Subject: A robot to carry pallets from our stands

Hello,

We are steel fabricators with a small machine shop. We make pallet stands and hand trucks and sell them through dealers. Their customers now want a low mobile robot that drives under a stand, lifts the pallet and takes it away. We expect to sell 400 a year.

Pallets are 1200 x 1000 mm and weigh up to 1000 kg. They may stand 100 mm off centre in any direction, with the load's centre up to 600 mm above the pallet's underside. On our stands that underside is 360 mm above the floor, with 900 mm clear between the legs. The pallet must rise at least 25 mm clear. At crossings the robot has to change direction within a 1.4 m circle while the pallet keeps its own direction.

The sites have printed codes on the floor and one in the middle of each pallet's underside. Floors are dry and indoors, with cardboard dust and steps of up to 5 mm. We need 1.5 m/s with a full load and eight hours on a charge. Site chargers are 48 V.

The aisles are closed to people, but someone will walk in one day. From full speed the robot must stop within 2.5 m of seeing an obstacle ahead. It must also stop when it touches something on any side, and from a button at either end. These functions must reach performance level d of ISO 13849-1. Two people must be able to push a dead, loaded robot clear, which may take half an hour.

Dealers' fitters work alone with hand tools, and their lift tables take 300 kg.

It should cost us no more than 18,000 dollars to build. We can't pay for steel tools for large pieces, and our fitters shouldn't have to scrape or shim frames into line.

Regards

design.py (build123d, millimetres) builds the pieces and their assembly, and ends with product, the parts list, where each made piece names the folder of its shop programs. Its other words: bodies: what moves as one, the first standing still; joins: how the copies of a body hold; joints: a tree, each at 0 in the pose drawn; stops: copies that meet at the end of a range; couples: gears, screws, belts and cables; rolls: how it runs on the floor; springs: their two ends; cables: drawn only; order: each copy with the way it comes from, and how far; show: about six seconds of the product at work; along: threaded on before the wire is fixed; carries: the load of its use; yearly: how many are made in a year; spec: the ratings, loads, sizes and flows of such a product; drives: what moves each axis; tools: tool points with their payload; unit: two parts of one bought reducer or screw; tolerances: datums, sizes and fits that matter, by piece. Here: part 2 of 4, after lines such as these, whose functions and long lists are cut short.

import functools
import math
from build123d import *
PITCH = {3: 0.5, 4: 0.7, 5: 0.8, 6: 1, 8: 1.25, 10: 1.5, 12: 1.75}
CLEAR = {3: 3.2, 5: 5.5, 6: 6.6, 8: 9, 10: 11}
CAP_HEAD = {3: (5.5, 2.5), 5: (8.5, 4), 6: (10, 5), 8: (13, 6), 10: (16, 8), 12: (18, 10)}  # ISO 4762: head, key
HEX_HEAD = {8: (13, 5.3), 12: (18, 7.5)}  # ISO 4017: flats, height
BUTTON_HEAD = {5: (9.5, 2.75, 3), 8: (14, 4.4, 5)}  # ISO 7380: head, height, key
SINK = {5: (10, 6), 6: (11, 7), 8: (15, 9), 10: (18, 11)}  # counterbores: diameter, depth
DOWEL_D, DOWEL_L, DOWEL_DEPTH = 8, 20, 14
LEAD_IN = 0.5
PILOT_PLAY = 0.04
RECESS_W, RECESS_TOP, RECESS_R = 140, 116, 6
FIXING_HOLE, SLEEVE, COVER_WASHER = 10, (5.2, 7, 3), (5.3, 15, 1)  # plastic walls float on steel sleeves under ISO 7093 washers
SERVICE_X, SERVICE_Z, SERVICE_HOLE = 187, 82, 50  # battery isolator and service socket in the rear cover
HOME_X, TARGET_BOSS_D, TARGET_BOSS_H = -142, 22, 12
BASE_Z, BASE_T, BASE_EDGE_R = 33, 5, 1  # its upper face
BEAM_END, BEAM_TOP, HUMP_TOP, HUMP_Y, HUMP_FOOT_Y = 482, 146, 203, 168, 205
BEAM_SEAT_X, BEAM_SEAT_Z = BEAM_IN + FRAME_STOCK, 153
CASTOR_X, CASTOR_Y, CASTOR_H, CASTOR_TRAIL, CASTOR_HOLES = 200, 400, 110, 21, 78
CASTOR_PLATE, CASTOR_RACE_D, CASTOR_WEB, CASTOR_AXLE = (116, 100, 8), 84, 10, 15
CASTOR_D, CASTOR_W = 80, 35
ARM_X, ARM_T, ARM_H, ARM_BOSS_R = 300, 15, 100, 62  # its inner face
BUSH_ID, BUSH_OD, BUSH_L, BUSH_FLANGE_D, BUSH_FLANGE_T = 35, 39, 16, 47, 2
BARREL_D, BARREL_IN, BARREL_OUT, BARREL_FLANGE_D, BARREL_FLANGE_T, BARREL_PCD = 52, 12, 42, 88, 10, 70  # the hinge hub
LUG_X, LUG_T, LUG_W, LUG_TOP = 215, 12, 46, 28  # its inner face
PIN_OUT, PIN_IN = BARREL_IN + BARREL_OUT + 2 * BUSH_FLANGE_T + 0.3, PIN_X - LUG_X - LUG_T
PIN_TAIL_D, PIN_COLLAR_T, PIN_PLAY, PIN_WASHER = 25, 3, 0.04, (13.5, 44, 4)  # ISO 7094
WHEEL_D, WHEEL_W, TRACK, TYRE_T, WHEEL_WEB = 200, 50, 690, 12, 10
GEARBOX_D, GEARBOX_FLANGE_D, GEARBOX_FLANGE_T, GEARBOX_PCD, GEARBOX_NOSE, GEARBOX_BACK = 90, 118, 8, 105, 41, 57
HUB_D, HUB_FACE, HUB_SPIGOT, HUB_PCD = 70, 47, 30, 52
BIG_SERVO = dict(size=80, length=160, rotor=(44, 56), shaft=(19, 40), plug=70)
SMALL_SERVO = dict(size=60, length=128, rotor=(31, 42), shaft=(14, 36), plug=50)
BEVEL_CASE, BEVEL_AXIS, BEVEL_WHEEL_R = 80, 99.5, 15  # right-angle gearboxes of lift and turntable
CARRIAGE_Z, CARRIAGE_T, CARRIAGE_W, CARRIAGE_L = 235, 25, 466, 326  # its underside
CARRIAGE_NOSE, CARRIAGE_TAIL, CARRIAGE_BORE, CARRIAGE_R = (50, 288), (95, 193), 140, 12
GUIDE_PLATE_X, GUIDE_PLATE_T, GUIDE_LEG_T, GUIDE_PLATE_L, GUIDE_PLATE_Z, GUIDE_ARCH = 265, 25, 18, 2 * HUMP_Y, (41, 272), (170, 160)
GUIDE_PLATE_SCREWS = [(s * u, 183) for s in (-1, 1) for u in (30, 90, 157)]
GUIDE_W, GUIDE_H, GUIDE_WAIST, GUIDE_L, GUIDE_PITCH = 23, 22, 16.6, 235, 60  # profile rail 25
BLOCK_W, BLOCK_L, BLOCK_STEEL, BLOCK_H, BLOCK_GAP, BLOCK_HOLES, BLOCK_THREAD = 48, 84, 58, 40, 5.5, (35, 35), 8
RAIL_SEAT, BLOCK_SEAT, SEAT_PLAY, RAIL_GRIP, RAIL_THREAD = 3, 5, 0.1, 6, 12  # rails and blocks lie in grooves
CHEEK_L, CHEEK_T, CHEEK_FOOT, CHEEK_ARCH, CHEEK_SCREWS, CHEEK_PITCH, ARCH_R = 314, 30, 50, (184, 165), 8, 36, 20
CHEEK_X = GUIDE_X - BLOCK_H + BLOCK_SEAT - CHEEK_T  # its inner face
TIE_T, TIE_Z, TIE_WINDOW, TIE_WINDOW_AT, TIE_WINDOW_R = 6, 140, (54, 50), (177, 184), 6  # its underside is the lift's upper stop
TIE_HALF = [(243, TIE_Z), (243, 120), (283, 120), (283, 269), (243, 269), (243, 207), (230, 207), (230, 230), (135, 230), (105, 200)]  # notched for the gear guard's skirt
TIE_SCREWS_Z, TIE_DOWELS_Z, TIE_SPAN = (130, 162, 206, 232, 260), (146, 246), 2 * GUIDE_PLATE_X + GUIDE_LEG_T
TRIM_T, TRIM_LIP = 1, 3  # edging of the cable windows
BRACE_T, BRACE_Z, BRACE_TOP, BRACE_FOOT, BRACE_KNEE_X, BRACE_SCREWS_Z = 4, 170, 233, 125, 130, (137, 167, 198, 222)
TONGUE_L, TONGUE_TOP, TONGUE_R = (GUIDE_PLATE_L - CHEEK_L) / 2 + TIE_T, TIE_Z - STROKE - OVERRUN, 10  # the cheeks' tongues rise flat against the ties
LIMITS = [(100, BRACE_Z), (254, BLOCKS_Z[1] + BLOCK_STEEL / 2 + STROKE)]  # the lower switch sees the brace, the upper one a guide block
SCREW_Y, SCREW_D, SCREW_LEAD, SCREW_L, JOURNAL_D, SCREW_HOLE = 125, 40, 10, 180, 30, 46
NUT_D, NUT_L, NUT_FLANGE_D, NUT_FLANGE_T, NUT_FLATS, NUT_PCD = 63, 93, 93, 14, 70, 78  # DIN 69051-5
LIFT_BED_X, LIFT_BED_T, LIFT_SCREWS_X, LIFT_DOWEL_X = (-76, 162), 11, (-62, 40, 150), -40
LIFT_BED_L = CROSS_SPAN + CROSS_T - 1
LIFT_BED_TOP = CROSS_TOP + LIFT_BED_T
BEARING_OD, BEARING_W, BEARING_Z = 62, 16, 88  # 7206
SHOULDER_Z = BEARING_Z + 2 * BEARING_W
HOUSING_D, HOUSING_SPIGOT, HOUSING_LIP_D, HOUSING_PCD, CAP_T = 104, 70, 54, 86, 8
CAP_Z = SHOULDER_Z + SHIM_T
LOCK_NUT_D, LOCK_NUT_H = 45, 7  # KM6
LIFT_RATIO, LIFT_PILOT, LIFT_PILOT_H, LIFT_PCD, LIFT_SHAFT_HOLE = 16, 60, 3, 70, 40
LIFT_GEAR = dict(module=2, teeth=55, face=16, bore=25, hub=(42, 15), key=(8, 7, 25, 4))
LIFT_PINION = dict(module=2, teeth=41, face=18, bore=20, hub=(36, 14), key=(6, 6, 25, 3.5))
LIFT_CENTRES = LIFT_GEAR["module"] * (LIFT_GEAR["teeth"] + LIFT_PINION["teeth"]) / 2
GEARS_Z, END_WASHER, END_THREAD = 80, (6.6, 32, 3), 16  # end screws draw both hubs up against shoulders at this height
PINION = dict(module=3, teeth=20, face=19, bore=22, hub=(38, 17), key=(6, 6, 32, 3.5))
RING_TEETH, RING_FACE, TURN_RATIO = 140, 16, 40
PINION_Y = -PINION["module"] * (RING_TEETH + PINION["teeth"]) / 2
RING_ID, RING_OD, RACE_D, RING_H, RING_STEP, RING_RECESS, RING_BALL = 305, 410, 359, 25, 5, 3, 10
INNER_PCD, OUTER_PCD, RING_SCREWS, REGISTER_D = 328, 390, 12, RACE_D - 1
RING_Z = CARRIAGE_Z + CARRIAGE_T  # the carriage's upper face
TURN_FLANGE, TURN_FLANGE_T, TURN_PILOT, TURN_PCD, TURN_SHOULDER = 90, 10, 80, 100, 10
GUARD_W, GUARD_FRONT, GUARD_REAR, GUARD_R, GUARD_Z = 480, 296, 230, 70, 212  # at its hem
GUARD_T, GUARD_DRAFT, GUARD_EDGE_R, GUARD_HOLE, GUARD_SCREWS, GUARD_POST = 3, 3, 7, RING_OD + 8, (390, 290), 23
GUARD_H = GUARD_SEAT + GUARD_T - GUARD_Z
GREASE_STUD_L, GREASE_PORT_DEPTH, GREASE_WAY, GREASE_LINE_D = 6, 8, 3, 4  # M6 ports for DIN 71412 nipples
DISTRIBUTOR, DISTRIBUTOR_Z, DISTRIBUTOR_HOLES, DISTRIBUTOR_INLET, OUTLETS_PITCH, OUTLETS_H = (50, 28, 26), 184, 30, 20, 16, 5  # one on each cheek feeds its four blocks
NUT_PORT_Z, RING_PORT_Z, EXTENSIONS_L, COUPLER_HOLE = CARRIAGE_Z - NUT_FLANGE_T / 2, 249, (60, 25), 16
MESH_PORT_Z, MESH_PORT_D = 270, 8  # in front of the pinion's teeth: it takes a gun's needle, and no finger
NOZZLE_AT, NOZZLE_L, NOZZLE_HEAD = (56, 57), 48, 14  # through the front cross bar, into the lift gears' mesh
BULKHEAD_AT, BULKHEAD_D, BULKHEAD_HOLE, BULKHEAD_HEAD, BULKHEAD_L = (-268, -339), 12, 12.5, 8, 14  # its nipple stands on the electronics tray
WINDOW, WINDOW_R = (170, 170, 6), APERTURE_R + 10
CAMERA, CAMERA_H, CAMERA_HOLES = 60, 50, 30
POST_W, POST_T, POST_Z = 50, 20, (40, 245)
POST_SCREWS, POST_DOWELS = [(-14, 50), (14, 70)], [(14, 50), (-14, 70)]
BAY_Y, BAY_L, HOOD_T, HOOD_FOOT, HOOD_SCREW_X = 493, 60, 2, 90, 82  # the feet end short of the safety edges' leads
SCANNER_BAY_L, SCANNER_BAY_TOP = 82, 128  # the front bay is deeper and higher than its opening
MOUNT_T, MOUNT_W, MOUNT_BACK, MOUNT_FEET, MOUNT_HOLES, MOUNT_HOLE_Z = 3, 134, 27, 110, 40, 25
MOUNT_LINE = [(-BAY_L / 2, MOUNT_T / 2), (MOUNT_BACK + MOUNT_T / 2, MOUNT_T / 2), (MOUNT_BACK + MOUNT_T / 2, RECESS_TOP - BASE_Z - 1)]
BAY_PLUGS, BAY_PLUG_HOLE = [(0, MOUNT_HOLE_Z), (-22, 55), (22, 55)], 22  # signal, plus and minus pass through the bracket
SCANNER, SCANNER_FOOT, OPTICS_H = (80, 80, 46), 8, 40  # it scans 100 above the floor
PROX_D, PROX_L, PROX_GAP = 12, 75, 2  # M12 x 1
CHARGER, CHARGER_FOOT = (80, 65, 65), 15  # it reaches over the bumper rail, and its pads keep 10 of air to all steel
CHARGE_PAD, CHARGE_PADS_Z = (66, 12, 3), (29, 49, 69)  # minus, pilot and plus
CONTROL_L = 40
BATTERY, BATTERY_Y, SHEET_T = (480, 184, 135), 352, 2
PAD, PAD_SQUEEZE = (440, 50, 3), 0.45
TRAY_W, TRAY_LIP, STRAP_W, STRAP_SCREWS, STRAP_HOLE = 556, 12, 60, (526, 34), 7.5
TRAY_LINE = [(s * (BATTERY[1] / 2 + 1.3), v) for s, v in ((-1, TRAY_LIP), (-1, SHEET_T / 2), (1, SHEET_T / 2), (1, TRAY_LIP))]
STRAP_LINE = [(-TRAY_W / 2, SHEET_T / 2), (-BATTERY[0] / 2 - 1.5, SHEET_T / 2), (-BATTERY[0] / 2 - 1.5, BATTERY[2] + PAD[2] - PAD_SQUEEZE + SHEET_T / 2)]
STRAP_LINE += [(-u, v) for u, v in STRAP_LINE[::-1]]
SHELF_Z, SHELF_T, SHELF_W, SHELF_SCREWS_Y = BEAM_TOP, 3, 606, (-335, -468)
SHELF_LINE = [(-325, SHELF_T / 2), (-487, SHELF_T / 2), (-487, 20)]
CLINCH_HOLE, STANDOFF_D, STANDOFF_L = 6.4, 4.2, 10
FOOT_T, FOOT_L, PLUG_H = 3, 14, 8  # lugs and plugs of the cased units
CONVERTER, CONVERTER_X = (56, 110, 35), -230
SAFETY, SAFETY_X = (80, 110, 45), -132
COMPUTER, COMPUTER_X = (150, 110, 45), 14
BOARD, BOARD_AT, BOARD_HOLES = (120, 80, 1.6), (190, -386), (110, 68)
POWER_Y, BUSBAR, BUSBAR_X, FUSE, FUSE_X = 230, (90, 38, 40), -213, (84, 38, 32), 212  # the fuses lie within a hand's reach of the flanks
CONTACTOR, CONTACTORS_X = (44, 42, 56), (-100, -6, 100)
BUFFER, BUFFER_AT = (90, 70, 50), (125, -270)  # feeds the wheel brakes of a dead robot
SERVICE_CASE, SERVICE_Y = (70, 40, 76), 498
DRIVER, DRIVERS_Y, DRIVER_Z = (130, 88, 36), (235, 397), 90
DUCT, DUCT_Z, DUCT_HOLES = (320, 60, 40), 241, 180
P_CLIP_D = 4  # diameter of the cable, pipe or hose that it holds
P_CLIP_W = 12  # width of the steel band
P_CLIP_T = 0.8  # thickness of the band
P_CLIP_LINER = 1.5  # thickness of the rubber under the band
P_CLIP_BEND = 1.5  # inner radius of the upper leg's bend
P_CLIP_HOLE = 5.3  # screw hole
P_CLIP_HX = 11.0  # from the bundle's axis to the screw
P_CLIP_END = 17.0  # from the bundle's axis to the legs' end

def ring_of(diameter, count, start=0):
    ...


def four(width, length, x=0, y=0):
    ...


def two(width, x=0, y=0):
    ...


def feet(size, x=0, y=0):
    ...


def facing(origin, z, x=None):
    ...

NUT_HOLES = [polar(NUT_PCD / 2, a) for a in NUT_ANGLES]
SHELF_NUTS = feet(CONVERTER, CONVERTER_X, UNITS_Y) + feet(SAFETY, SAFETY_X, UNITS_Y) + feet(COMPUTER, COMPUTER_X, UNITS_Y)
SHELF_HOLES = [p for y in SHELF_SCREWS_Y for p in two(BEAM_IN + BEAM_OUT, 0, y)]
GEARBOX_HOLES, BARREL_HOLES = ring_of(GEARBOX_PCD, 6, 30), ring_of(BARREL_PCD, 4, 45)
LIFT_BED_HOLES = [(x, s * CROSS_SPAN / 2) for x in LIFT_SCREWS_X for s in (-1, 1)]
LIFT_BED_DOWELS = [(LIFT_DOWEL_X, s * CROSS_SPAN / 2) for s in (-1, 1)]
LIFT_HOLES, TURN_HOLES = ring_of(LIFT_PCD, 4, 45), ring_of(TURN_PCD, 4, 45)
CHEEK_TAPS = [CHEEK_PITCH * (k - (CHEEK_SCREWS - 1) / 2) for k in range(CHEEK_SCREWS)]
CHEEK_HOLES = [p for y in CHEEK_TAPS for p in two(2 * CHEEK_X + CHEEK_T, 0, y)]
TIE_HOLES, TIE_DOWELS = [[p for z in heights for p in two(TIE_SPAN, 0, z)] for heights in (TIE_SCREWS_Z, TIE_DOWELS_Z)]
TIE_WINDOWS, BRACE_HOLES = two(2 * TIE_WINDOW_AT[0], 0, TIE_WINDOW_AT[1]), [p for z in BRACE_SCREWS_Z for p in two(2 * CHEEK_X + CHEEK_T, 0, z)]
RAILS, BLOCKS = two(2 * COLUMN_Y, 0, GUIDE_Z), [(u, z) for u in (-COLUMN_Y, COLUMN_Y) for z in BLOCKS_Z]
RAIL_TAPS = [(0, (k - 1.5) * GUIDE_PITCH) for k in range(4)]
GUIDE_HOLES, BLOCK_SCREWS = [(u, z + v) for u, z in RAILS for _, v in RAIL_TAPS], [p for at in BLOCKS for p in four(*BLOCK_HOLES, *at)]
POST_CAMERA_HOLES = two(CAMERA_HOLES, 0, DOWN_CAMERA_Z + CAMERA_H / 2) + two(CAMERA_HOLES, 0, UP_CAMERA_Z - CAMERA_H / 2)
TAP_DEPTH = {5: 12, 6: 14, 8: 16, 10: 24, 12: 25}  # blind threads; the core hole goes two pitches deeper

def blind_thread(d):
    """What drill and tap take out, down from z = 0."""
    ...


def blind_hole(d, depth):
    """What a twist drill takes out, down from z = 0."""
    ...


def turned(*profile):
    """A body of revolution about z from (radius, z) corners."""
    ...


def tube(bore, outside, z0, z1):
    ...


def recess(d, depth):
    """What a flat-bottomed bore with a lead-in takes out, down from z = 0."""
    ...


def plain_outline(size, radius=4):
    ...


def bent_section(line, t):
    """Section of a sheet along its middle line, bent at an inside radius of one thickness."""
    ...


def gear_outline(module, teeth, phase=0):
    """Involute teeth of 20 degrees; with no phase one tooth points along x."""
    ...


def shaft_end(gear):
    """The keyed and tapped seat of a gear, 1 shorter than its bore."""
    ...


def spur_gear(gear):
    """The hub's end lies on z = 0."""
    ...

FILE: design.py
def make_hinge_pin():  # its tail is clamped in the lug, its shank lies in the side beam, and the rocker swings on its outer end
    r, tail, collar, end = (BUSH_ID - PIN_PLAY) / 2, (PIN_TAIL_D - PIN_PLAY) / 2, BUSH_FLANGE_D / 2, 1 - PIN_IN - LUG_T
    with BuildPart() as pin:
        add(turned((0, end), (tail - 1, end), (tail, end + 1), (tail, -PIN_IN), (r - 1, -PIN_IN), (r, 1 - PIN_IN), (r, -PIN_COLLAR_T),
                   (collar, -PIN_COLLAR_T), (collar, 0), (r, 0), (r, PIN_OUT - 1), (r - 1, PIN_OUT), (0, PIN_OUT)))
        with Locations(facing((0, 0, PIN_OUT), (0, 0, 1)), facing((0, 0, end), (0, 0, -1))):
            add(blind_thread(12), mode=Mode.SUBTRACT)
    return pin.part


def make_hinge_hub():  # both bushes sit in its one bore; z = 0 lies on the swing arm
    bore, pilot, r, flange = BUSH_OD / 2, (BARREL_D - PILOT_PLAY) / 2, BARREL_D / 2, BARREL_FLANGE_D / 2
    with BuildPart() as hub:
        add(turned((bore, -BARREL_IN), (pilot, -BARREL_IN), (pilot, 0), (flange, 0), (flange, BARREL_FLANGE_T), (r, BARREL_FLANGE_T), (r, BARREL_OUT), (bore, BARREL_OUT)))
        ends = hub.edges().filter_by(GeomType.CIRCLE).group_by(Axis.Z)
        chamfer(ends[0] + ends[-1], 2 * LEAD_IN)
        with Locations(BARREL_HOLES):
            Hole(CLEAR[8] / 2)
    return hub.part


def make_hinge_bush():
    bore, low = BUSH_ID / 2, BUSH_FLANGE_T - BUSH_L
    return turned((bore, low), (BUSH_OD / 2 - 0.3, low), (BUSH_OD / 2, low + 1), (BUSH_OD / 2, 0), (BUSH_FLANGE_D / 2, 0), (BUSH_FLANGE_D / 2, BUSH_FLANGE_T),
                  (bore + 1, BUSH_FLANGE_T), (bore, BUSH_FLANGE_T - 1))


CASTOR_AXIS = facing((0, CASTOR_TRAIL, CASTOR_D / 2 - CASTOR_H), (1, 0, 0))


def make_castor_plate():
    with BuildPart() as plate:
        extrude(plain_outline(CASTOR_PLATE, 10), amount=-CASTOR_PLATE[2])
        add(turned((0, -8), (CASTOR_RACE_D / 2, -8), (CASTOR_RACE_D / 2, -13), (25, -13), (25, -17), (30, -17), (30, -20), (0, -20)))  # swivel race
        with Locations(four(CASTOR_HOLES, CASTOR_HOLES)):
            Hole(CLEAR[8] / 2)
    return plate.part


def make_castor_fork():
    axle = CASTOR_D / 2 - CASTOR_H
    with BuildPart() as fork:
        add(turned((0, -20.5), (30.5, -20.5), (30.5, -16.95), (25.05, -16.95), (25.05, -13.05), (CASTOR_RACE_D / 2, -13.05), (CASTOR_RACE_D / 2, -26), (0, -26)))
        with BuildSketch(Plane.YZ):
            Polygon((-30, -25), (CASTOR_TRAIL - 16, axle), (CASTOR_TRAIL + 16, axle), (38, -25), align=None)
            with Locations((CASTOR_TRAIL, axle)):
                Circle(16)
        extrude(amount=CASTOR_WEB / 2, both=True)
        with Locations(CASTOR_AXIS, CASTOR_AXIS * Rot(180, 0, 0)):
            add(turned((0, 0), (CASTOR_AXLE / 2, 0), (CASTOR_AXLE / 2, 36.2), (12, 36.2), (12, 40), (0, 40)))
    return fork.part


def make_castor_wheel():
    r, bore, z0 = CASTOR_D / 2, CASTOR_AXLE / 2 + 0.05, CASTOR_WEB / 2 + 1
    z1 = z0 + CASTOR_W
    return turned((bore, z0 - 0.8), (14, z0 - 0.8), (14, z0), (r - 3, z0), (r, z0 + 3), (r, z1 - 3), (r - 3, z1), (r - 10, z1), (r - 13, z1 - 5), (bore, z1 - 5))


# ---- Servo motors: the flange's face lies on z = 0, the plugs point along +x
def servo_plugs(servo):
    """Mouths of the power and brake plug and of the encoder plug."""
    return (servo["size"] / 2 + PLUG_H, 0, -servo["plug"]), (servo["size"] / 2 + PLUG_H / 2, 0, 14 - servo["length"])


def servo_stator(servo):
    size, length, (rotor_d, rotor_l) = servo["size"], servo["length"], servo["rotor"]
    with BuildPart() as motor:
        extrude(plain_outline((size, size), 6), amount=-8)
        for z0, z1, less in ((8, rotor_l + 36, 0), (rotor_l + 36, length - 26, 1), (length - 26, length, 4)):  # stator, brake, encoder
            with BuildSketch(Plane.XY.offset(-z0)) as section:
                Rectangle(size - less, size - less)
                chamfer(section.vertices(), size / 6)
            extrude(amount=z0 - z1)
        add(tube(0, rotor_d + 1, -rotor_l - 21, -19), mode=Mode.SUBTRACT)
        add(tube(0, servo["shaft"][0] + 0.1, 9, 10 - length), mode=Mode.SUBTRACT)
        add(tube(0, 0.7 * size + 1, 39.8 - length, 45.2 - length), mode=Mode.SUBTRACT)
        for mouth, d in zip(servo_plugs(servo), (18, 14)):
            with Locations(facing(mouth, (1, 0, 0))):
                add(tube(0, d, -PLUG_H - 1, 0))
    return motor.part


def servo_rotor(servo):
    length, (rotor_d, rotor_l) = servo["length"], servo["rotor"]
    with BuildPart() as rotor:
        add(tube(0, servo["shaft"][0], 11 - length, servo["shaft"][1]))
        add(tube(0, rotor_d, -rotor_l - 20, -20))  # magnets
        add(tube(0, 0.7 * servo["size"], 40 - length, 45 - length))  # brake disc
    return rotor.part


def motor_seat(servo):
    """The motor's place on a right-angle gearbox whose output flange lies on z = 0, with the case above it."""
    return facing((0, -BEVEL_WHEEL_R - servo["shaft"][1], BEVEL_AXIS), (0, 1, 0), (1, 0, 0))


def bevel_case(servo, flange, holes, depth):
    r, seat, reach = BEVEL_CASE / 2, motor_seat(servo), BEVEL_WHEEL_R + servo["shaft"][1]
    with BuildPart() as case:
        add(flange)
        add(turned((0, 0), (r, 0), (r, 50), (r - 1, 51), (r - 1, BEVEL_AXIS), (0, BEVEL_AXIS)))  # planetary stage
        with Locations(holes):
            Hole(6 / 2, depth)  # M6
        with BuildSketch(Plane(seat)):  # bevel stage
            RectangleRounded(BEVEL_CASE, BEVEL_CASE, 6)
        extrude(amount=reach + r)
        add(tube(0, 30.1, -20, 5), mode=Mode.SUBTRACT)
        add(tube(0, 36.1, 4.95, BEVEL_AXIS + 15.05), mode=Mode.SUBTRACT)
        with Locations(seat):
            add(tube(0, servo["shaft"][0] + 2, 0, reach), mode=Mode.SUBTRACT)
    return case.part


def bevel_output(gear, shoulder):
    """Its output shaft, with the gear's seat so far below the flange."""
    wheel = BEVEL_WHEEL_R - 0.1
    with BuildPart() as shaft:
        add(turned((0, -shoulder), (15, -shoulder), (15, 5), (18, 5), (18, BEVEL_AXIS - 9.6), (wheel, BEVEL_AXIS - 9.6), (wheel, BEVEL_AXIS + 15), (0, BEVEL_AXIS + 15)))
        with Locations(facing((0, 0, -shoulder), (0, 0, -1), (1, 0, 0))):
            add(shaft_end(gear))
    return shaft.part


# ---- Drive units: z = 0 is the swing arm's inner face
RELEASE_PLUG = facing((BIG_SERVO["size"] / 2 + PLUG_H, 0, 47 - BIG_SERVO["length"]), (1, 0, 0))  # straight to the brake's coil
SPEED_PLUG = facing((0, 0, -BIG_SERVO["length"] - PLUG_H), (0, 0, -1))  # of the safety encoder


def make_drive_motor():
    with BuildPart() as motor:
        add(servo_stator(BIG_SERVO))
        with Locations(RELEASE_PLUG, SPEED_PLUG):
            add(tube(0, 12, -PLUG_H - 1, 0))
    return motor.part


def make_drive_gearbox():
    r, flange, nose = GEARBOX_D / 2, GEARBOX_FLANGE_D / 2, (GEARBOX_D - PILOT_PLAY) / 2
    with BuildPart() as case:
        add(turned((0, -45), (r, -45), (r, -GEARBOX_FLANGE_T), (flange, -GEARBOX_FLANGE_T), (flange, 0), (nose, 0), (nose, ARM_T - 2), (nose - 1, ARM_T), (nose - 1, GEARBOX_NOSE), (0, GEARBOX_NOSE)))
        with BuildSketch(Plane.XY.offset(-GEARBOX_BACK)):
            RectangleRounded(BIG_SERVO["size"], BIG_SERVO["size"], 6)
        extrude(amount=12)
        add(tube(0, HUB_D + 0.1, -20.5, GEARBOX_NOSE), mode=Mode.SUBTRACT)
        add(tube(0, HUB_D + 8.1, -0.05, 25.05), mode=Mode.SUBTRACT)  # paired output bearings
        Hole(BIG_SERVO["shaft"][0] / 2 + 1)
        with Locations(GEARBOX_HOLES):
            Hole(6 / 2, GEARBOX_FLANGE_T)
    return case.part


def make_drive_output():
    r, spigot = HUB_D / 2, (HUB_SPIGOT - PILOT_PLAY) / 2
    with BuildPart() as output:
        add(turned((0, -20), (r, -20), (r, 0), (r + 4, 0), (r + 4, 25), (r, 25), (r, HUB_FACE), (spigot, HUB_FACE), (spigot, HUB_FACE + 6), (spigot - 1, HUB_FACE + 7), (0, HUB_FACE + 7)))
        with Locations([(x, y, HUB_FACE) for x, y in ring_of(HUB_PCD, 6)]):
            Hole(8 / 2, TAP_DEPTH[8])
        add(tube(0, BIG_SERVO["shaft"][0] + 0.1, -20, -16), mode=Mode.SUBTRACT)  # the sun shaft enters the planet carrier
    return output.part


def make_wheel_core():
    inner, rim = TRACK / 2 - WHEEL_W / 2 - ARM_X, WHEEL_D - 2 * TYRE_T
    with BuildPart() as core:
        add(tube(rim - 14, rim, inner, inner + WHEEL_W))
        add(tube(HUB_SPIGOT, rim - 2, HUB_FACE, HUB_FACE + WHEEL_WEB))
        with Locations(ring_of(HUB_PCD, 6)):
            Hole(CLEAR[8] / 2)
        with Locations(ring_of(118, 6, 30)):
            Hole(15)
    return core.part


def make_wheel_tyre():
    inner = TRACK / 2 - WHEEL_W / 2 - ARM_X
    with BuildPart() as tyre:
        add(tube(WHEEL_D - 2 * TYRE_T, WHEEL_D, inner, inner + WHEEL_W))
        chamfer(tyre.edges().filter_by(GeomType.CIRCLE).group_by(SortBy.RADIUS)[-1], 3)
        for k in range(1, 5):  # tread grooves
            add(tube(WHEEL_D - 3, WHEEL_D + 1, inner + k * WHEEL_W / 5 - 1, inner + k * WHEEL_W / 5 + 1), mode=Mode.SUBTRACT)
    return tyre.part


# ---- Guides: x across, y is the height above the floor, z outward
def arched_outline(length, foot, top, arch):
    """A plate on two legs, which straddle the drive unit."""
    with BuildSketch() as outline:
        with Locations((0, foot)):
            Rectangle(length, top - foot, align=(Align.CENTER, Align.MIN))
        RectangleRounded(arch[0], 2 * arch[1], ARCH_R, mode=Mode.SUBTRACT)
    return outline.sketch


def on_both_ends(length, heights, z):
    """Places on a plate's two end faces, z outward."""
    return [facing((s * length / 2, height, z), (s, 0, 0)) for s in (-1, 1) for height in heights]


GUIDE_STEPS = [(HUMP_TOP, BEAM_SEAT_X - GUIDE_PLATE_X), (BEAM_SEAT_Z + 2, GUIDE_LEG_T)]  # below each height, so thick


def make_guide_plate():  # its shoulder rests on the side beam's milled top, and both rails' grooves are cut in one set-up
    with BuildPart() as plate:
        extrude(arched_outline(GUIDE_PLATE_L, *GUIDE_PLATE_Z, GUIDE_ARCH), amount=GUIDE_PLATE_T)
        with Locations([(0, z, t) for z, t in GUIDE_STEPS]):
            Box(GUIDE_PLATE_L, HUMP_TOP, GUIDE_PLATE_T, align=(Align.CENTER, Align.MAX, Align.MIN), mode=Mode.SUBTRACT)
        with Locations(GUIDE_PLATE_SCREWS):
            Hole(10 / 2)  # M10
        with Locations([(u, v, GUIDE_PLATE_T) for u, v in two(DUCT_HOLES, 0, DUCT_Z)]):
            add(blind_thread(5), mode=Mode.SUBTRACT)
        with Locations(RAILS):
            Box(GUIDE_W + SEAT_PLAY, 2 * GUIDE_L, 2 * RAIL_SEAT, mode=Mode.SUBTRACT)
        with Locations([(u, v, GUIDE_PLATE_T) for u, v in GUIDE_HOLES]):
            CounterBoreHole(CLEAR[6] / 2, SINK[6][0] / 2, GUIDE_PLATE_T - RAIL_SEAT - RAIL_GRIP)
        with Locations(on_both_ends(GUIDE_PLATE_L, TIE_SCREWS_Z, GUIDE_LEG_T / 2)):
            add(blind_thread(8), mode=Mode.SUBTRACT)
        with Locations(on_both_ends(GUIDE_PLATE_L, TIE_DOWELS_Z, GUIDE_LEG_T / 2)):
            add(blind_hole(DOWEL_D, DOWEL_DEPTH), mode=Mode.SUBTRACT)
    return plate.part


def guide_section(play):
    w, n, h = GUIDE_W / 2 + play, GUIDE_WAIST / 2 + play, GUIDE_H
    half = [(w, 0), (w, -0.45 * h), (n, -0.58 * h), (n, -0.68 * h), (w, -0.8 * h), (w, -h - play)]
    with BuildSketch(Plane.XZ) as section:
        Polygon(*half, *[(-u, v) for u, v in half[::-1]], align=None)
    return section.sketch


def make_guide_rail():
    with BuildPart() as rail:
        extrude(guide_section(0), amount=GUIDE_L / 2, both=True)
        with Locations(RAIL_TAPS):
            Hole(6 / 2, RAIL_THREAD)
    return rail.part


BLOCK_PORTS = on_both_ends(BLOCK_W - 2, [(BLOCK_STEEL + BLOCK_L) / 4], BLOCK_SEAT + OUTLETS_H - BLOCK_H)  # for grease, in the upper end cap; the spare one is plugged


def make_guide_block():
    with BuildPart() as block:
        with Locations((0, 0, -(BLOCK_H + BLOCK_GAP) / 2)):
            Box(BLOCK_W, BLOCK_STEEL, BLOCK_H - BLOCK_GAP)
            Box(BLOCK_W - 2, BLOCK_L, BLOCK_H - BLOCK_GAP - 2)  # end caps with wipers
        extrude(guide_section(0.05), amount=BLOCK_L, both=True, mode=Mode.SUBTRACT)
        with Locations([(u, v, -BLOCK_H) for u, v in four(*BLOCK_HOLES)]):
            Hole(6 / 2, BLOCK_THREAD)
        with Locations(BLOCK_PORTS):
            Hole(GREASE_WAY / 2, GREASE_WAY)
    return block.part


def cheek_outline():
    with BuildSketch() as outline:
        add(arched_outline(CHEEK_L, CHEEK_FOOT, CARRIAGE_Z, CHEEK_ARCH))
        with Locations(two(CHEEK_L, 0, CHEEK_FOOT)):
            Rectangle(2 * TONGUE_L, TONGUE_TOP - CHEEK_FOOT, align=(Align.CENTER, Align.MIN))
        fillet([outline.vertices().sort_by_distance(root)[0] for root in two(CHEEK_L, 0, TONGUE_TOP)], TONGUE_R)
    return outline.sketch


def make_carriage_cheek():
    with BuildPart() as cheek:
        extrude(cheek_outline(), amount=CHEEK_T)
        with Locations([(u, v, CHEEK_T) for u, v in RAILS]):
            Box(BLOCK_W + SEAT_PLAY, 2 * GUIDE_L, 2 * BLOCK_SEAT, mode=Mode.SUBTRACT)
        with Locations([facing((u, v, 0), (0, 0, -1)) for u, v in BLOCK_SCREWS]):
            CounterBoreHole(CLEAR[6] / 2, SINK[6][0] / 2, SINK[6][1])
        with Locations([facing((u, CARRIAGE_Z, CHEEK_T / 2), (0, 1, 0)) for u in CHEEK_TAPS]):
            add(blind_thread(10), mode=Mode.SUBTRACT)
        with Locations(on_both_ends(CHEEK_L, BRACE_SCREWS_Z, CHEEK_T / 2)):
            add(blind_thread(8), mode=Mode.SUBTRACT)
        with Locations([(u, v, CHEEK_T) for u, v in two(DISTRIBUTOR_HOLES, 0, DISTRIBUTOR_Z)]):
            add(blind_thread(5), mode=Mode.SUBTRACT)
    return cheek.part


def tie_window(grow=0):
    return plain_outline([side + 2 * grow for side in TIE_WINDOW], TIE_WINDOW_R + grow)


def tie_outline():
    with BuildSketch() as outline:
        Polygon(*TIE_HALF, *[(-u, v) for u, v in TIE_HALF[::-1]], align=None)
        fillet(outline.vertices(), 4)
        with Locations(TIE_WINDOWS):
            add(tie_window(), mode=Mode.SUBTRACT)
    return outline.sketch


def make_cross_tie():  # its dowel holes are reamed together with the guide plates', once its screws are tight
    with BuildPart() as tie:
        extrude(tie_outline(), amount=TIE_T)
        for places, d in ((TIE_HOLES, CLEAR[8]), (TIE_DOWELS, DOWEL_D), (LIMITS, PROX_D)):
            with Locations(places):
                Hole(d / 2)
    return tie.part


def make_window_edging():
    with BuildPart() as edging:
        with BuildSketch(Plane.XY.offset(-TRIM_T)):
            add(tie_window(TRIM_LIP))
            add(tie_window(-TRIM_T), mode=Mode.SUBTRACT)
        extrude(amount=TIE_T + 2 * TRIM_T)
        with BuildSketch():
            add(tie_window(2 * TRIM_LIP))
            add(tie_window(), mode=Mode.SUBTRACT)
        extrude(amount=TIE_T, mode=Mode.SUBTRACT)
        Box(TRIM_T, TIE_WINDOW[1], 4 * TIE_T, align=(Align.CENTER, Align.MIN, Align.CENTER), mode=Mode.SUBTRACT)  # the strip's ends meet at the top
    return edging.part


def brace_outline():
    half = [(BRACE_KNEE_X, BRACE_Z), (CHEEK_X, BRACE_FOOT), (CHEEK_X + CHEEK_T, BRACE_FOOT), (CHEEK_X + CHEEK_T, BRACE_TOP)]
    with BuildSketch() as outline:
        Polygon(*half, *[(-u, v) for u, v in half[::-1]], align=None)
        fillet(outline.vertices(), 4)
    return outline.sketch


def make_carriage_brace():
    with BuildPart() as brace:
        extrude(brace_outline(), amount=BRACE_T)
        with Locations(BRACE_HOLES):
            Hole(CLEAR[8] / 2)
    return brace.part


# ---- Lift
def carriage_outline():
    side, (nose_x, nose_y), (tail_x, tail_y) = CARRIAGE_L / 2, CARRIAGE_NOSE, CARRIAGE_TAIL
    half = [(nose_x, -nose_y), (nose_x + nose_y - side, -side), (CARRIAGE_W / 2, -side), (CARRIAGE_W / 2, side), (tail_x + tail_y - side, side), (tail_x, tail_y)]
    with BuildSketch() as outline:
        Polygon(*half, *[(-u, v) for u, v in half[::-1]], align=None)
        fillet(outline.vertices(), CARRIAGE_R)
    return outline.sketch


# The slewing ring's grease goes in at the tail and comes up under the inner ring: the mouth and depth of both holes
GALLERY = [(facing((0, CARRIAGE_TAIL[1], RING_PORT_Z - CARRIAGE_Z), (0, 1, 0), (1, 0, 0)), CARRIAGE_TAIL[1] - INNER_PCD / 2 + GREASE_WAY),
           (Pos(0, INNER_PCD / 2, CARRIAGE_T - RING_RECESS), RING_Z - RING_RECESS - RING_PORT_Z)]


def make_carriage():
    with BuildPart() as carriage:
        extrude(carriage_outline(), amount=CARRIAGE_T)
        with Locations((0, 0, CARRIAGE_T)):
            add(recess(REGISTER_D, RING_RECESS), mode=Mode.SUBTRACT)
        Hole(CARRIAGE_BORE / 2)
        with Locations((0, SCREW_Y, CARRIAGE_T - RING_RECESS)):
            Hole(SCREW_HOLE / 2)
            with Locations(NUT_HOLES):
                CounterBoreHole(CLEAR[8] / 2, SINK[8][0] / 2, SINK[8][1])
        with Locations((0, PINION_Y, CARRIAGE_T)):
            Hole(TURN_PILOT / 2)
            with Locations(TURN_HOLES):
                CounterBoreHole(CLEAR[6] / 2, SINK[6][0] / 2, SINK[6][1])
        with Locations([(x, y, CARRIAGE_T) for x, y in CHEEK_HOLES]):
            CounterBoreHole(CLEAR[10] / 2, SINK[10][0] / 2, SINK[10][1])
        for places, d in ((ring_of(INNER_PCD, RING_SCREWS, 15), 8), ([(HOME_X, 0)], PROX_D)):
            with Locations(places):
                Hole(d / 2)
        with Locations([(x, y, CARRIAGE_T) for x, y in four(*GUARD_SCREWS)]):
            add(blind_thread(5), mode=Mode.SUBTRACT)
        for (mouth, depth), d in zip(GALLERY, (6 - PITCH[6], GREASE_WAY)):
            with Locations(mouth):
                add(blind_hole(d, depth), mode=Mode.SUBTRACT)
        with Locations(GALLERY[0][0]):
            Hole(6 / 2, GREASE_PORT_DEPTH)  # M6
    return carriage.part


def lift_bed_outline():
    with BuildSketch() as outline:
        with Locations((LIFT_BED_X[0], 0)):
            RectangleRounded(LIFT_BED_X[1] - LIFT_BED_X[0], LIFT_BED_L, 6, align=(Align.MIN, Align.CENTER))
        with Locations((LIFT_CENTRES, 0)):
            Circle(LIFT_SHAFT_HOLE / 2, mode=Mode.SUBTRACT)
    return outline.sketch


def make_lift_bed():  # both pilots are bored in one set-up, which gives the gears their centre distance
    with BuildPart() as plate:
        extrude(lift_bed_outline(), amount=LIFT_BED_T)
        with Locations((0, 0, LIFT_BED_T)):
            CounterSinkHole(HOUSING_SPIGOT / 2, HOUSING_SPIGOT / 2 + LEAD_IN, counter_sink_angle=90)
        with Locations((LIFT_CENTRES, 0, LIFT_BED_T)):
            add(recess(LIFT_PILOT, LIFT_PILOT_H + 1), mode=Mode.SUBTRACT)
            with Locations(LIFT_HOLES):
                Hole(CLEAR[6] / 2)
        for places, d in ((ring_of(HOUSING_PCD, 6), 8), (LIFT_BED_HOLES, CLEAR[8]), (LIFT_BED_DOWELS, DOWEL_D)):
            with Locations(places):
                Hole(d / 2)
    return plate.part


HOUSING_H, HOUSING_FLOOR = CAP_Z - LIFT_BED_TOP, BEARING_Z - LIFT_BED_TOP


def make_thrust_housing():
    spigot, seat, outer, low = (HOUSING_SPIGOT - PILOT_PLAY) / 2, BEARING_OD / 2, HOUSING_D / 2, -LIFT_BED_T
    with BuildPart() as housing:
        add(turned((HOUSING_LIP_D / 2, low), (spigot - 1, low), (spigot, low + 1), (spigot, 0), (outer, 0), (outer, HOUSING_H - 1), (outer - 1, HOUSING_H),
                   (seat + 1, HOUSING_H), (seat, HOUSING_H - 1), (seat, HOUSING_FLOOR), (HOUSING_LIP_D / 2, HOUSING_FLOOR)))
        with Locations(ring_of(HOUSING_PCD, 6)):
            Hole(CLEAR[8] / 2)
    return housing.part


def cap_outline():
    with BuildSketch() as outline:
        Circle(HOUSING_D / 2)
        Circle(HOUSING_LIP_D / 2, mode=Mode.SUBTRACT)
    return outline.sketch


def make_thrust_cap():
    with BuildPart() as cap:
        extrude(cap_outline(), amount=CAP_T)
        with Locations(ring_of(HOUSING_PCD, 6)):
            Hole(CLEAR[8] / 2)
    return cap.part


def make_thrust_bearing_outer():
    with BuildPart() as ring:
        add(tube(51, BEARING_OD, 0, BEARING_W))
        chamfer(ring.edges().filter_by(GeomType.CIRCLE).group_by(SortBy.RADIUS)[-1], 1)
        with Locations((0, 0, BEARING_W / 2)):
            Torus(23, 4.8, mode=Mode.SUBTRACT)
    return ring.part


def make_thrust_bearing_inner():
    with BuildPart() as ring:
        add(tube(JOURNAL_D, 42, 0, BEARING_W))
        with Locations((0, 0, BEARING_W / 2)):
            Torus(23, 4.75)  # the row of balls
    return ring.part


def make_ball_screw():
    r, journal, step = SCREW_D / 2, JOURNAL_D / 2, GEARS_Z - SHOULDER_Z
    with BuildPart() as screw:
        add(turned((0, step), (journal, step), (journal, 0), (r, 0), (r, SCREW_L - 2), (r - 2, SCREW_L), (0, SCREW_L)))
        with Locations(facing((0, 0, step), (0, 0, -1), (1, 0, 0))):
            add(shaft_end(LIFT_GEAR))
    return screw.part

NUT_PORT = facing((0, NUT_FLATS / 2, NUT_PORT_Z - CARRIAGE_Z), (0, 1, 0), (1, 0, 0))


def make_ball_nut():
    with BuildPart() as nut:
        with BuildSketch():
            Circle(NUT_FLANGE_D / 2)
            Rectangle(NUT_FLANGE_D, NUT_FLATS, mode=Mode.INTERSECT)
        extrude(amount=-NUT_FLANGE_T)
        add(tube(0, NUT_D, -NUT_L, 0))
        Hole(SCREW_D / 2)
        with Locations(NUT_HOLES):
            Hole(8 / 2)  # M8
        with Locations(NUT_PORT):
            Hole(6 / 2, GREASE_PORT_DEPTH)  # M6
    return nut.part


def make_lock_nut():
    with BuildPart() as nut:
        add(tube(JOURNAL_D, LOCK_NUT_D, 0, LOCK_NUT_H))
        with PolarLocations(LOCK_NUT_D / 2, 4):
            Box(4, 5, 3 * LOCK_NUT_H, mode=Mode.SUBTRACT)
    return nut.part


def make_lift_gear():
    return spur_gear(LIFT_GEAR)


def make_lift_pinion():
    return spur_gear(LIFT_PINION)


def make_lift_gearbox():
    return bevel_case(BIG_SERVO, tube(0, LIFT_PILOT - PILOT_PLAY, -LIFT_PILOT_H, 0), LIFT_HOLES, TAP_DEPTH[6])


# ---- Turntable: z = 0 of the slewing ring is the carriage's upper face
def make_slewing_inner_ring():
    with BuildPart() as ring:
        add(tube(RING_ID, REGISTER_D - 0.1, -RING_RECESS, RING_H))
        with Locations((0, 0, (RING_H + RING_STEP) / 2)):
            Torus(RACE_D / 2, RING_BALL / 2)  # the row of balls
        with Locations([(x, y, RING_H) for x, y in ring_of(INNER_PCD, RING_SCREWS, 15)]):
            CounterBoreHole(CLEAR[8] / 2, SINK[8][0] / 2, SINK[8][1])
        with Locations((0, INNER_PCD / 2, -RING_RECESS)):
            Hole(GREASE_WAY / 2, GREASE_PORT_DEPTH)  # grease port of the raceway
    return ring.part


def make_slewing_gear_ring():
    with BuildPart() as ring:
        with BuildSketch(Plane.XY.offset(RING_STEP)):
            add(gear_outline(PINION["module"], RING_TEETH, 0.5))
        extrude(amount=RING_FACE)
        add(tube(0, RING_OD, RING_STEP + RING_FACE, RING_STEP + RING_H))
        Hole((RACE_D + 1) / 2)
        with Locations(ring_of(OUTER_PCD, RING_SCREWS)):
            Hole(10 / 2)  # M10
        with Locations((0, 0, (RING_H + RING_STEP) / 2)):
            Torus(RACE_D / 2, RING_BALL / 2 + 0.1, mode=Mode.SUBTRACT)
    return ring.part


def make_turn_gearbox():
    pilot, nose = (TURN_PILOT - PILOT_PLAY) / 2, 2 - TURN_SHOULDER
    with BuildPart() as flange:
        extrude(plain_outline((TURN_FLANGE, TURN_FLANGE), 6), amount=TURN_FLANGE_T)
        add(turned((0, 0), (pilot, 0), (pilot, nose + 1), (pilot - 1, nose), (0, nose)))
    return bevel_case(SMALL_SERVO, flange.part, TURN_HOLES, TURN_FLANGE_T)


SET_SCREW = facing((0, PINION["hub"][0] / 2, PINION["hub"][1] / 2), (0, 1, 0))


def make_pinion():
    with BuildPart() as pinion:
        add(spur_gear(PINION))
        with Locations(SET_SCREW):
            Hole(5 / 2, PINION["hub"][0] / 2)  # M5
    return pinion.part


def guard_skin(inset, bottom=0):
    """The gear guard as one solid, so far inside its outer face; z = 0 is its hem."""
    less = inset + bottom * math.tan(math.radians(GUARD_DRAFT))
    with BuildPart() as skin:
        with BuildSketch(Plane.XY.offset(bottom)):
            with Locations((0, (GUARD_REAR - GUARD_FRONT) / 2)):
                RectangleRounded(GUARD_W - 2 * less, GUARD_FRONT + GUARD_REAR - 2 * less, GUARD_R - less)
        extrude(amount=GUARD_H - inset - bottom, taper=GUARD_DRAFT)
        fillet(skin.edges().group_by(Axis.Z)[-1], GUARD_EDGE_R - inset)
    return skin.part


def on_skirt(y, z):
    """The gear guard's outer face at this height above the floor, over the middle of the hem at y; z outward."""
    side = math.copysign(1, y)
    return Pos(0, y - side * (z - GUARD_Z) * math.tan(math.radians(GUARD_DRAFT)), z - GUARD_Z) * Rot(side * (GUARD_DRAFT - 90), 0, 0)


GUARD_PORTS = [(on_skirt(-GUARD_FRONT, MESH_PORT_Z), MESH_PORT_D), *[(on_skirt(GUARD_REAR, z), COUPLER_HOLE) for z in (NUT_PORT_Z, RING_PORT_Z)]]


def make_gear_guard():
    with BuildPart() as guard:
        add(guard_skin(0))
        add(guard_skin(GUARD_T, -5), mode=Mode.SUBTRACT)
        Hole(GUARD_HOLE / 2)
        with Locations(four(*GUARD_SCREWS)):
            Hole(FIXING_HOLE / 2)
        for place, d in GUARD_PORTS:
            with Locations(place):
                Hole(d / 2, 2 * GUARD_T)
    return guard.part


def make_guard_post():
    with BuildPart() as post:
        add(hexagon(8, GUARD_POST, extra=turned(*shank(5, 10), (0, 0))))
        with Locations((0, 0, GUARD_POST)):
            Hole(5 / 2, TAP_DEPTH[5])  # M5
    return post.part


# ---- Grease fittings: z = 0 is the face that they are screwed against
def grease_adapter(flats, height, d=6, length=GREASE_STUD_L):
    """A drilled hexagon with a stud below and a nipple's thread on top."""
    with BuildPart() as adapter:
        add(hexagon(flats, height, GREASE_WAY, turned(*shank(d, length), (0, 0))))
        with Locations((0, 0, height)):
            Hole(6 / 2, GREASE_PORT_DEPTH)  # M6
    return adapter.part


def make_grease_nozzle():
    r = GREASE_LINE_D / 2
    return hexagon(10, NOZZLE_HEAD, r, turned((0, -NOZZLE_L), (r, -NOZZLE_L), (r, -GREASE_STUD_L), *shank(6, GREASE_STUD_L)[1:], (0, 0)))


DISTRIBUTOR_PORT = facing((0, DISTRIBUTOR[1] / 2, DISTRIBUTOR_INLET), (0, 1, 0))
DISTRIBUTOR_OUTLETS = on_both_ends(DISTRIBUTOR[0] + 2 * PLUG_H, (-OUTLETS_PITCH / 2, OUTLETS_PITCH / 2), OUTLETS_H)


def make_grease_distributor():
    with BuildPart() as block:
        Box(*DISTRIBUTOR, align=(Align.CENTER, Align.CENTER, Align.MIN))
        with Locations([(u, v, DISTRIBUTOR[2]) for u, v in two(DISTRIBUTOR_HOLES)]):
            CounterBoreHole(CLEAR[5] / 2, SINK[5][0] / 2, SINK[5][1])
        with Locations(DISTRIBUTOR_PORT):
            Hole(6 / 2, GREASE_PORT_DEPTH)  # M6
        with Locations(DISTRIBUTOR_OUTLETS):
            add(tube(0, 2 * GREASE_LINE_D, -PLUG_H, 0))
    return block.part


# ---- Sensors and their brackets
def make_camera_post():
    with BuildPart() as post:
        with Locations((0, POST_Z[0])):
            Box(POST_W, POST_Z[1] - POST_Z[0], POST_T, align=(Align.CENTER, Align.MIN, Align.MIN))
        for places, d in ((POST_SCREWS, CLEAR[8]), (POST_DOWELS, DOWEL_D), (POST_CAMERA_HOLES, CLEAR[5])):
            with Locations(places):
                Hole(d / 2)
    return post.part


CAMERA_PLUG = (0, -CAMERA / 2 - PLUG_H, -CAMERA_H + 14)


def make_code_camera():  # looks along +z from z = 0
    with BuildPart() as camera:
        extrude(plain_outline((CAMERA, CAMERA)), amount=-CAMERA_H)
        add(turned((0, -3), (8, -3), (8, -1), (10, -1), (10, -6), (21, -6), (22, 0), (0, 0)), mode=Mode.SUBTRACT)  # lens
        with Locations(ring_of(32, 8)):
            add(tube(0, 5, -6, -3))  # ring of LEDs
        with Locations([facing((x, CAMERA / 2, -CAMERA_H / 2), (0, 1, 0)) for x, _ in two(CAMERA_HOLES)]):
            Hole(5 / 2, TAP_DEPTH[5])
        with Locations(facing(CAMERA_PLUG, (0, -1, 0))):
            add(tube(0, 12, -PLUG_H, 0))
    return camera.part


def make_camera_window():
    with BuildPart() as window:
        extrude(plain_outline(WINDOW, WINDOW_R), amount=WINDOW[2])
    return window.part


def hood_line(top):
    wall = RECESS_W / 2 + HOOD_T
    half = [(-HOOD_FOOT, HOOD_T / 2), (-wall, HOOD_T / 2), (-wall, top - BASE_Z + HOOD_T)]
    return half + [(-u, v) for u, v in half[::-1]]


def hood(top, length):
    with BuildPart() as hat:
        extrude(Plane.XZ * bent_section(hood_line(top), HOOD_T), amount=length / 2, both=True)
        with Locations(two(2 * HOOD_SCREW_X)):
            Hole(CLEAR[6] / 2)
    return hat.part


def make_bay_hood():
    return hood(RECESS_TOP, BAY_L)


def make_scanner_hood():
    return hood(SCANNER_BAY_TOP, SCANNER_BAY_L)


def make_bay_bracket():
    with BuildPart() as bracket:
        extrude(Plane.YZ * bent_section(MOUNT_LINE, MOUNT_T), amount=MOUNT_W / 2, both=True)
        with Locations(two(MOUNT_FEET)):
            Hole(CLEAR[5] / 2)
        with Locations([facing((x, 0, MOUNT_HOLE_Z), (0, 1, 0)) for x, _ in two(MOUNT_HOLES)]):
            Hole(CLEAR[5] / 2)
        with Locations([facing((x, 0, z), (0, 1, 0)) for x, z in BAY_PLUGS]):
            Hole(BAY_PLUG_HOLE / 2)
    return bracket.part


def bay_block(width, depth, height, foot, plugs):
    """Case of a unit that hangs on a bay's bracket, with its plugs on its back."""
    with BuildPart() as block:
        with BuildSketch(Plane.XY.offset(foot)):
            with Locations((0, MOUNT_BACK - depth / 2)):
                RectangleRounded(width, depth, 5)
        extrude(amount=height)
        with Locations([facing((x, MOUNT_BACK, MOUNT_HOLE_Z), (0, 1, 0)) for x, _ in two(MOUNT_HOLES)]):
            Hole(5 / 2, 10)
        with Locations([facing((x, MOUNT_BACK, z), (0, 1, 0)) for x, z in plugs]):
            add(tube(0, 12, 0, PLUG_H))
    return block.part


def make_laser_scanner():
    with BuildPart() as scanner:
        add(bay_block(*SCANNER, SCANNER_FOOT, BAY_PLUGS[:1]))
        with Locations((0, MOUNT_BACK - SCANNER[1] / 2, SCANNER_FOOT + SCANNER[2])):
            add(turned((0, 0), (38, 0), (38, 3), (35, 3), (30, OPTICS_H - 3), (28, OPTICS_H), (0, OPTICS_H)))  # optics hood
    return scanner.part


CHARGE_PADS = [facing((0, MOUNT_BACK - CHARGER[1], z), (0, -1, 0), (1, 0, 0)) for z in CHARGE_PADS_Z]


def make_charging_contact():
    with BuildPart() as contact:
        extrude(plain_outline(CHARGE_PAD), amount=CHARGE_PAD[2], both=True)
    return contact.part


def make_charging_block():
    with BuildPart() as block:
        add(bay_block(*CHARGER, CHARGER_FOOT, BAY_PLUGS))
        add([place * make_charging_contact() for place in CHARGE_PADS], mode=Mode.SUBTRACT)
    return block.part


def make_proximity_switch():  # senses along +z from z = 0
    r = PROX_D / 2
    return turned((0, 0), (r - LEAD_IN, 0), (r, -LEAD_IN), (r, 6 - PROX_L), (r - 2, 6 - PROX_L), (r - 2, -PROX_L), (0, -PROX_L))


# ---- Controls in the covers: z = 0 is the panel's outer face
def make_stop_button_body():
    return turned((0, -13), (11, -13), (11, 0), (14.75, 0), (14.75, 10), (13.75, 11), (9.15, 11), (9.15, 5), (0, 5))


def make_stop_button_head():
    with BuildPart() as head:
        add(tube(0, 40, 20, 39))
        fillet(head.edges().filter_by(GeomType.CIRCLE).sort_by(Axis.Z)[-1], 9)
        add(tube(0, 18, 10, 20))
    return head.part


def make_stop_button_contacts():
    with BuildPart() as contacts:
        with Locations((0, 0, -16)):
            Box(29.5, 29.5, 6)
        with Locations((-5, 0, -33), (5, 0, -33)):
            Box(9.7, 38, 28)
    return contacts.part


def make_panel_nut():
    with BuildPart() as nut:
        add(tube(22, 29, -6, 0))
        with PolarLocations(14.5, 6):
            Hole(1.5)
    return nut.part


def panel_control(knob):
    with BuildPart() as control:
        add(turned((0, -CONTROL_L), (10, -CONTROL_L), (10, -14), (11, -14), (11, 0), (14.5, 0), (13.5, 3), (0, 3)))
        add(knob)
    return control.part


def make_status_lamp():
    return panel_control(turned((0, 3), (11, 3), (10, 7), (6, 9), (0, 9)))


def make_push_button():
    return panel_control(tube(0, 20, 3, 5))


def make_key_switch():
    with BuildPart() as barrel:
        add(tube(0, 18, 3, 8))
        with Locations((0, 0, 8)):
            Box(2, 10, 8, mode=Mode.SUBTRACT)
    return panel_control(barrel.part)


# ---- Battery and electrics
def make_battery_tray():
    with BuildPart() as tray:
        extrude(Plane.YZ * bent_section(TRAY_LINE, SHEET_T), amount=TRAY_W / 2, both=True)
        with Locations(four(*STRAP_SCREWS)):
            Hole(CLEAR[6] / 2)
    return tray.part


def make_battery_strap():
    with BuildPart() as strap:
        extrude(Plane.XZ * bent_section(STRAP_LINE, SHEET_T), amount=STRAP_W / 2, both=True)
        with Locations(four(*STRAP_SCREWS)):
            Hole(STRAP_HOLE / 2)
    return strap.part


def make_battery_pad():
    with BuildPart() as pad:
        extrude(plain_outline(PAD), amount=PAD[2])
    return pad.part


def make_electronics_tray():
    with BuildPart() as tray:
        extrude(Plane.YZ * bent_section(SHELF_LINE, SHELF_T), amount=SHELF_W / 2, both=True)
        for places, d in ((SHELF_HOLES, CLEAR[6]), (SHELF_NUTS, CLINCH_HOLE), (four(*BOARD_HOLES, *BOARD_AT), STANDOFF_D), ([BULKHEAD_AT], BULKHEAD_HOLE)):
            with Locations(places):
                Hole(d / 2)
    return tray.part


def make_io_board():
    with BuildPart() as board:
        with BuildSketch():
            Rectangle(*BOARD[:2])
        extrude(amount=BOARD[2])
        with Locations(four(*BOARD_HOLES)):
            Hole(CLEAR[3] / 2)
    return board.part


def rear_inlets(size, places, z):
    return [facing((x, size[1] / 2 + PLUG_H, z), (0, 1, 0)) for x in places]


BATTERY_PLUGS = [(x, BATTERY[1] / 2 + PLUG_H, 100) for x in (SERVICE_X, -102, 222)]  # plus, minus, CAN
CONVERTER_PLUGS = [(0, 15 * k - 45) for k in range(7)]
SAFETY_PLUGS = [(18 if k % 2 else -18, 8 * k - 44) for k in range(12)]
COMPUTER_PLUGS = [(0, 18 * k - 45) for k in range(6)]
BUSBAR_PLUGS = [(x, -9) for x in (-33, 11, 33)] + [(x, 9) for x in (-33, -11, 11, 33)]
BUSBAR_INLETS = rear_inlets(BUSBAR, (-11, 11, 33), BUSBAR[2] / 2)
FUSE_PLUGS = [(x, -7) for x in (-28, 0, 28)]
FUSE_INLETS = rear_inlets(FUSE, (-28, 0), FUSE[2] / 2)
CONTACTOR_PLUGS = [(-9, -7), (9, -7), (0, 10)]
MINUS_POLE = rear_inlets(CONTACTOR, (-11, 11), 39)  # of the charge contactor
BUFFER_PLUGS, BRAKE_OUTLETS = two(30, 0, -15), rear_inlets(BUFFER, (15, -15), 38)  # charging and the switches' loop; right and left brake
BUFFER_FEED, SPEED_INLETS = rear_inlets(CONVERTER, [0], 10), rear_inlets(SAFETY, (18, -18), 26)
LIMITS_PORT = facing((DRIVER[0] / 2 + PLUG_H, 25, DRIVER[2] / 2), (1, 0, 0))
SERVICE_LEADS = [facing((s * (SERVICE_CASE[0] / 2 + PLUG_H), -12, z), (s, 0, 0)) for s, z in ((-1, 50), (1, 12), (1, 32))]  # isolator, socket plus and minus
DRIVER_PORTS = {name: (18 * k - 54, DRIVER[1] / 2 + PLUG_H, DRIVER[2] / 2) for k, name in enumerate(("24 V in", "CAN in", "encoder", "motor", "supply", "CAN out", "24 V out"))}


def make_battery():
    with BuildPart() as battery:
        Box(*BATTERY, align=(Align.CENTER, Align.CENTER, Align.MIN))
        fillet(battery.edges(), 4)
        with Locations([(x, BATTERY[1] / 2, 60) for x, _ in two(300)]):
            Box(100, 40, 24, mode=Mode.SUBTRACT)  # hand holds
        with Locations([facing(p, (0, 1, 0)) for p in BATTERY_PLUGS]):
            add(tube(0, 20, -PLUG_H, 0))
    return battery.part


def cased_unit(size, plugs=(), fins=(), radius=4, inlets=()):
    """A case on two screw lugs, with plugs and cooling grooves on its top and inlets in its walls."""
    with BuildPart() as unit:
        extrude(plain_outline(size, radius), amount=size[2])
        extrude(plain_outline((size[0] + 2 * FOOT_L, size[1] - 10)), amount=FOOT_T)
        with Locations(feet(size)):
            Hole(CLEAR[5] / 2)
        for x in fins:
            with Locations((x, 0, size[2])):
                Box(4, size[1], 10, mode=Mode.SUBTRACT)
        for mouth in [Pos(x, y, size[2] + PLUG_H) for x, y in plugs] + list(inlets):
            with Locations(mouth):
                add(tube(0, 12, -PLUG_H, 0))
    return unit.part


SERVICE_NOSE = facing((0, SERVICE_CASE[1] / 2, SERVICE_Z - BASE_Z), (0, 1, 0), (1, 0, 0))
NOSE_D, NOSE_L = SERVICE_HOLE - 6, 20  # it ends flush with the rear cover


def make_battery_isolator():
    with BuildPart() as isolator:
        add(cased_unit(SERVICE_CASE, [(0, 0)], radius=1, inlets=SERVICE_LEADS[:1]))
        with Locations(SERVICE_NOSE):  # a grip in a round collar
            add(tube(NOSE_D - 4, NOSE_D, 0, NOSE_L))
            Box(8, NOSE_D - 2, NOSE_L, align=(Align.CENTER, Align.CENTER, Align.MIN))
    return isolator.part


def make_service_socket():
    with BuildPart() as inlet:
        add(cased_unit(SERVICE_CASE, radius=1, inlets=SERVICE_LEADS[1:]))
        with BuildSketch(Plane(SERVICE_NOSE)):  # two sunk poles and a key
            Circle(NOSE_D / 2)
            with Locations(two(16) + [(0, -NOSE_D / 2)]):
                Circle(4, mode=Mode.SUBTRACT)
        extrude(amount=NOSE_L)
    return inlet.part


def make_navigation_computer():
    with BuildPart() as computer:
        add(cased_unit(COMPUTER, COMPUTER_PLUGS, [s * x for x in range(14, 48, 8) for s in (-1, 1)]))
        with Locations((62, -47, COMPUTER[2])):
            add(turned((0, 0), (5, 0), (5, 15), (3, 65), (0, 66)))  # Wi-Fi antenna
    return computer.part


def make_servo_drive():
    with BuildPart() as drive:
        add(cased_unit(DRIVER, fins=range(-50, 51, 10), inlets=[LIMITS_PORT]))
        with Locations([facing(p, (0, 1, 0)) for p in DRIVER_PORTS.values()]):
            add(tube(0, 14, -PLUG_H, 0))
    return drive.part


def make_cable_duct():
    length, height, depth = DUCT
    with BuildPart() as duct:
        Box(*DUCT, align=(Align.CENTER, Align.CENTER, Align.MIN))
        with Locations((0, 0, depth / 2)):
            Box(length, height - 4, depth - 4, mode=Mode.SUBTRACT)
        with Locations((0, 0, depth)):
            Box(length, 16, 6, mode=Mode.SUBTRACT)
        with Locations(two(DUCT_HOLES)):
            Hole(CLEAR[5] / 2)
    return duct.part


# ---- Standard parts
def socket(shape, top, key, depth):
    with BuildPart() as screw:
        add(shape)
        with BuildSketch(Plane.XY.offset(top)):
            RegularPolygon(key / 2, 6, major_radius=False)
        extrude(amount=-depth, mode=Mode.SUBTRACT)
    return screw.part


def shank(d, length):
    return (0, -length), (d / 2 - 0.4, -length), (d / 2, 0.4 - length), (d / 2, 0)


@functools.cache
def cap_screw(d, length):
    head, key = CAP_HEAD[d]
    return socket(turned(*shank(d, length), (head / 2, 0), (head / 2, 0.9 * d), (head / 2 - 0.1 * d, d), (0, d)), d, key, 0.55 * d)


@functools.cache
def button_screw(d, length):
    head, height, key = BUTTON_HEAD[d]
    with BuildPart() as screw:
        with BuildSketch(Plane.XZ):
            with BuildLine():
                Polyline((0.62 * key, height), (0, height), *shank(d, length), (head / 2, 0), (head / 2, 0.15 * height))
                RadiusArc((0.62 * key, height), (head / 2, 0.15 * height), 0.55 * head)
            make_face()
        revolve(axis=Axis.Z)
    return socket(screw.part, height, key, 0.6 * height)


def set_screw(d, length):
    return socket(turned(*shank(d, length), (0, 0)), 0, d / 2, 3)


def hexagon(flats, height, bore=0, extra=None):
    with BuildPart() as part:
        with BuildSketch():
            RegularPolygon(flats / 2, 6, major_radius=False)
        extrude(amount=height)
        if extra:
            add(extra)
        if bore:
            Hole(bore / 2)
    return part.part


def make_dowel():
    r = DOWEL_D / 2
    return turned((0, 0), (r - 0.8, 0), (r, 0.8), (r, DOWEL_L - 0.8), (r - 0.8, DOWEL_L), (0, DOWEL_L))


@functools.cache
def hex_bolt(d, length):
    return hexagon(*HEX_HEAD[d], extra=turned(*shank(d, length), (0, 0)))


@functools.cache
def washer(bore, outside, t):
    return tube(bore, outside, 0, t)


def make_clinch_nut():
    return turned((2.5, -0.9), (CLINCH_HOLE / 2, -0.9), (CLINCH_HOLE / 2, 0), (4.35, 0), (4.35, 2), (2.5, 2))


def make_p_clip_band():
    r, b = P_CLIP_D / 2 + P_CLIP_LINER + P_CLIP_T / 2, P_CLIP_BEND + P_CLIP_T / 2  # to the middle of the band: the loop, the upper leg's bend
    zl, zu = r + P_CLIP_T / 2, 1.5 * P_CLIP_T + 0.2
    fall = math.asin((zl - zu - b) / (r + b))
    xb = (r + b) * math.cos(fall)
    deg = math.degrees(fall)
    with BuildPart() as band:
        with BuildLine(Plane.XZ) as path:
            Line((P_CLIP_END, P_CLIP_T / 2), (0, P_CLIP_T / 2))
            CenterArc((0, zl), r, -90, -270 - deg)
            CenterArc((xb, zu + b), b, 180 - deg, 90 + deg)
            Line((xb, zu), (P_CLIP_END, zu))
        with BuildSketch(Plane(origin=(P_CLIP_END, 0, P_CLIP_T / 2), x_dir=(0, 1, 0), z_dir=(-1, 0, 0))):
            Rectangle(P_CLIP_W, P_CLIP_T)
        sweep(path=path.line)
        with Locations((P_CLIP_HX, 0)):
            Cylinder(P_CLIP_HOLE / 2, 10, mode=Mode.SUBTRACT)
        fillet(band.edges().filter_by(Axis.Z).group_by(Axis.X)[-1], 0.4 * P_CLIP_W)  # the legs' rounded ends
    return band.part
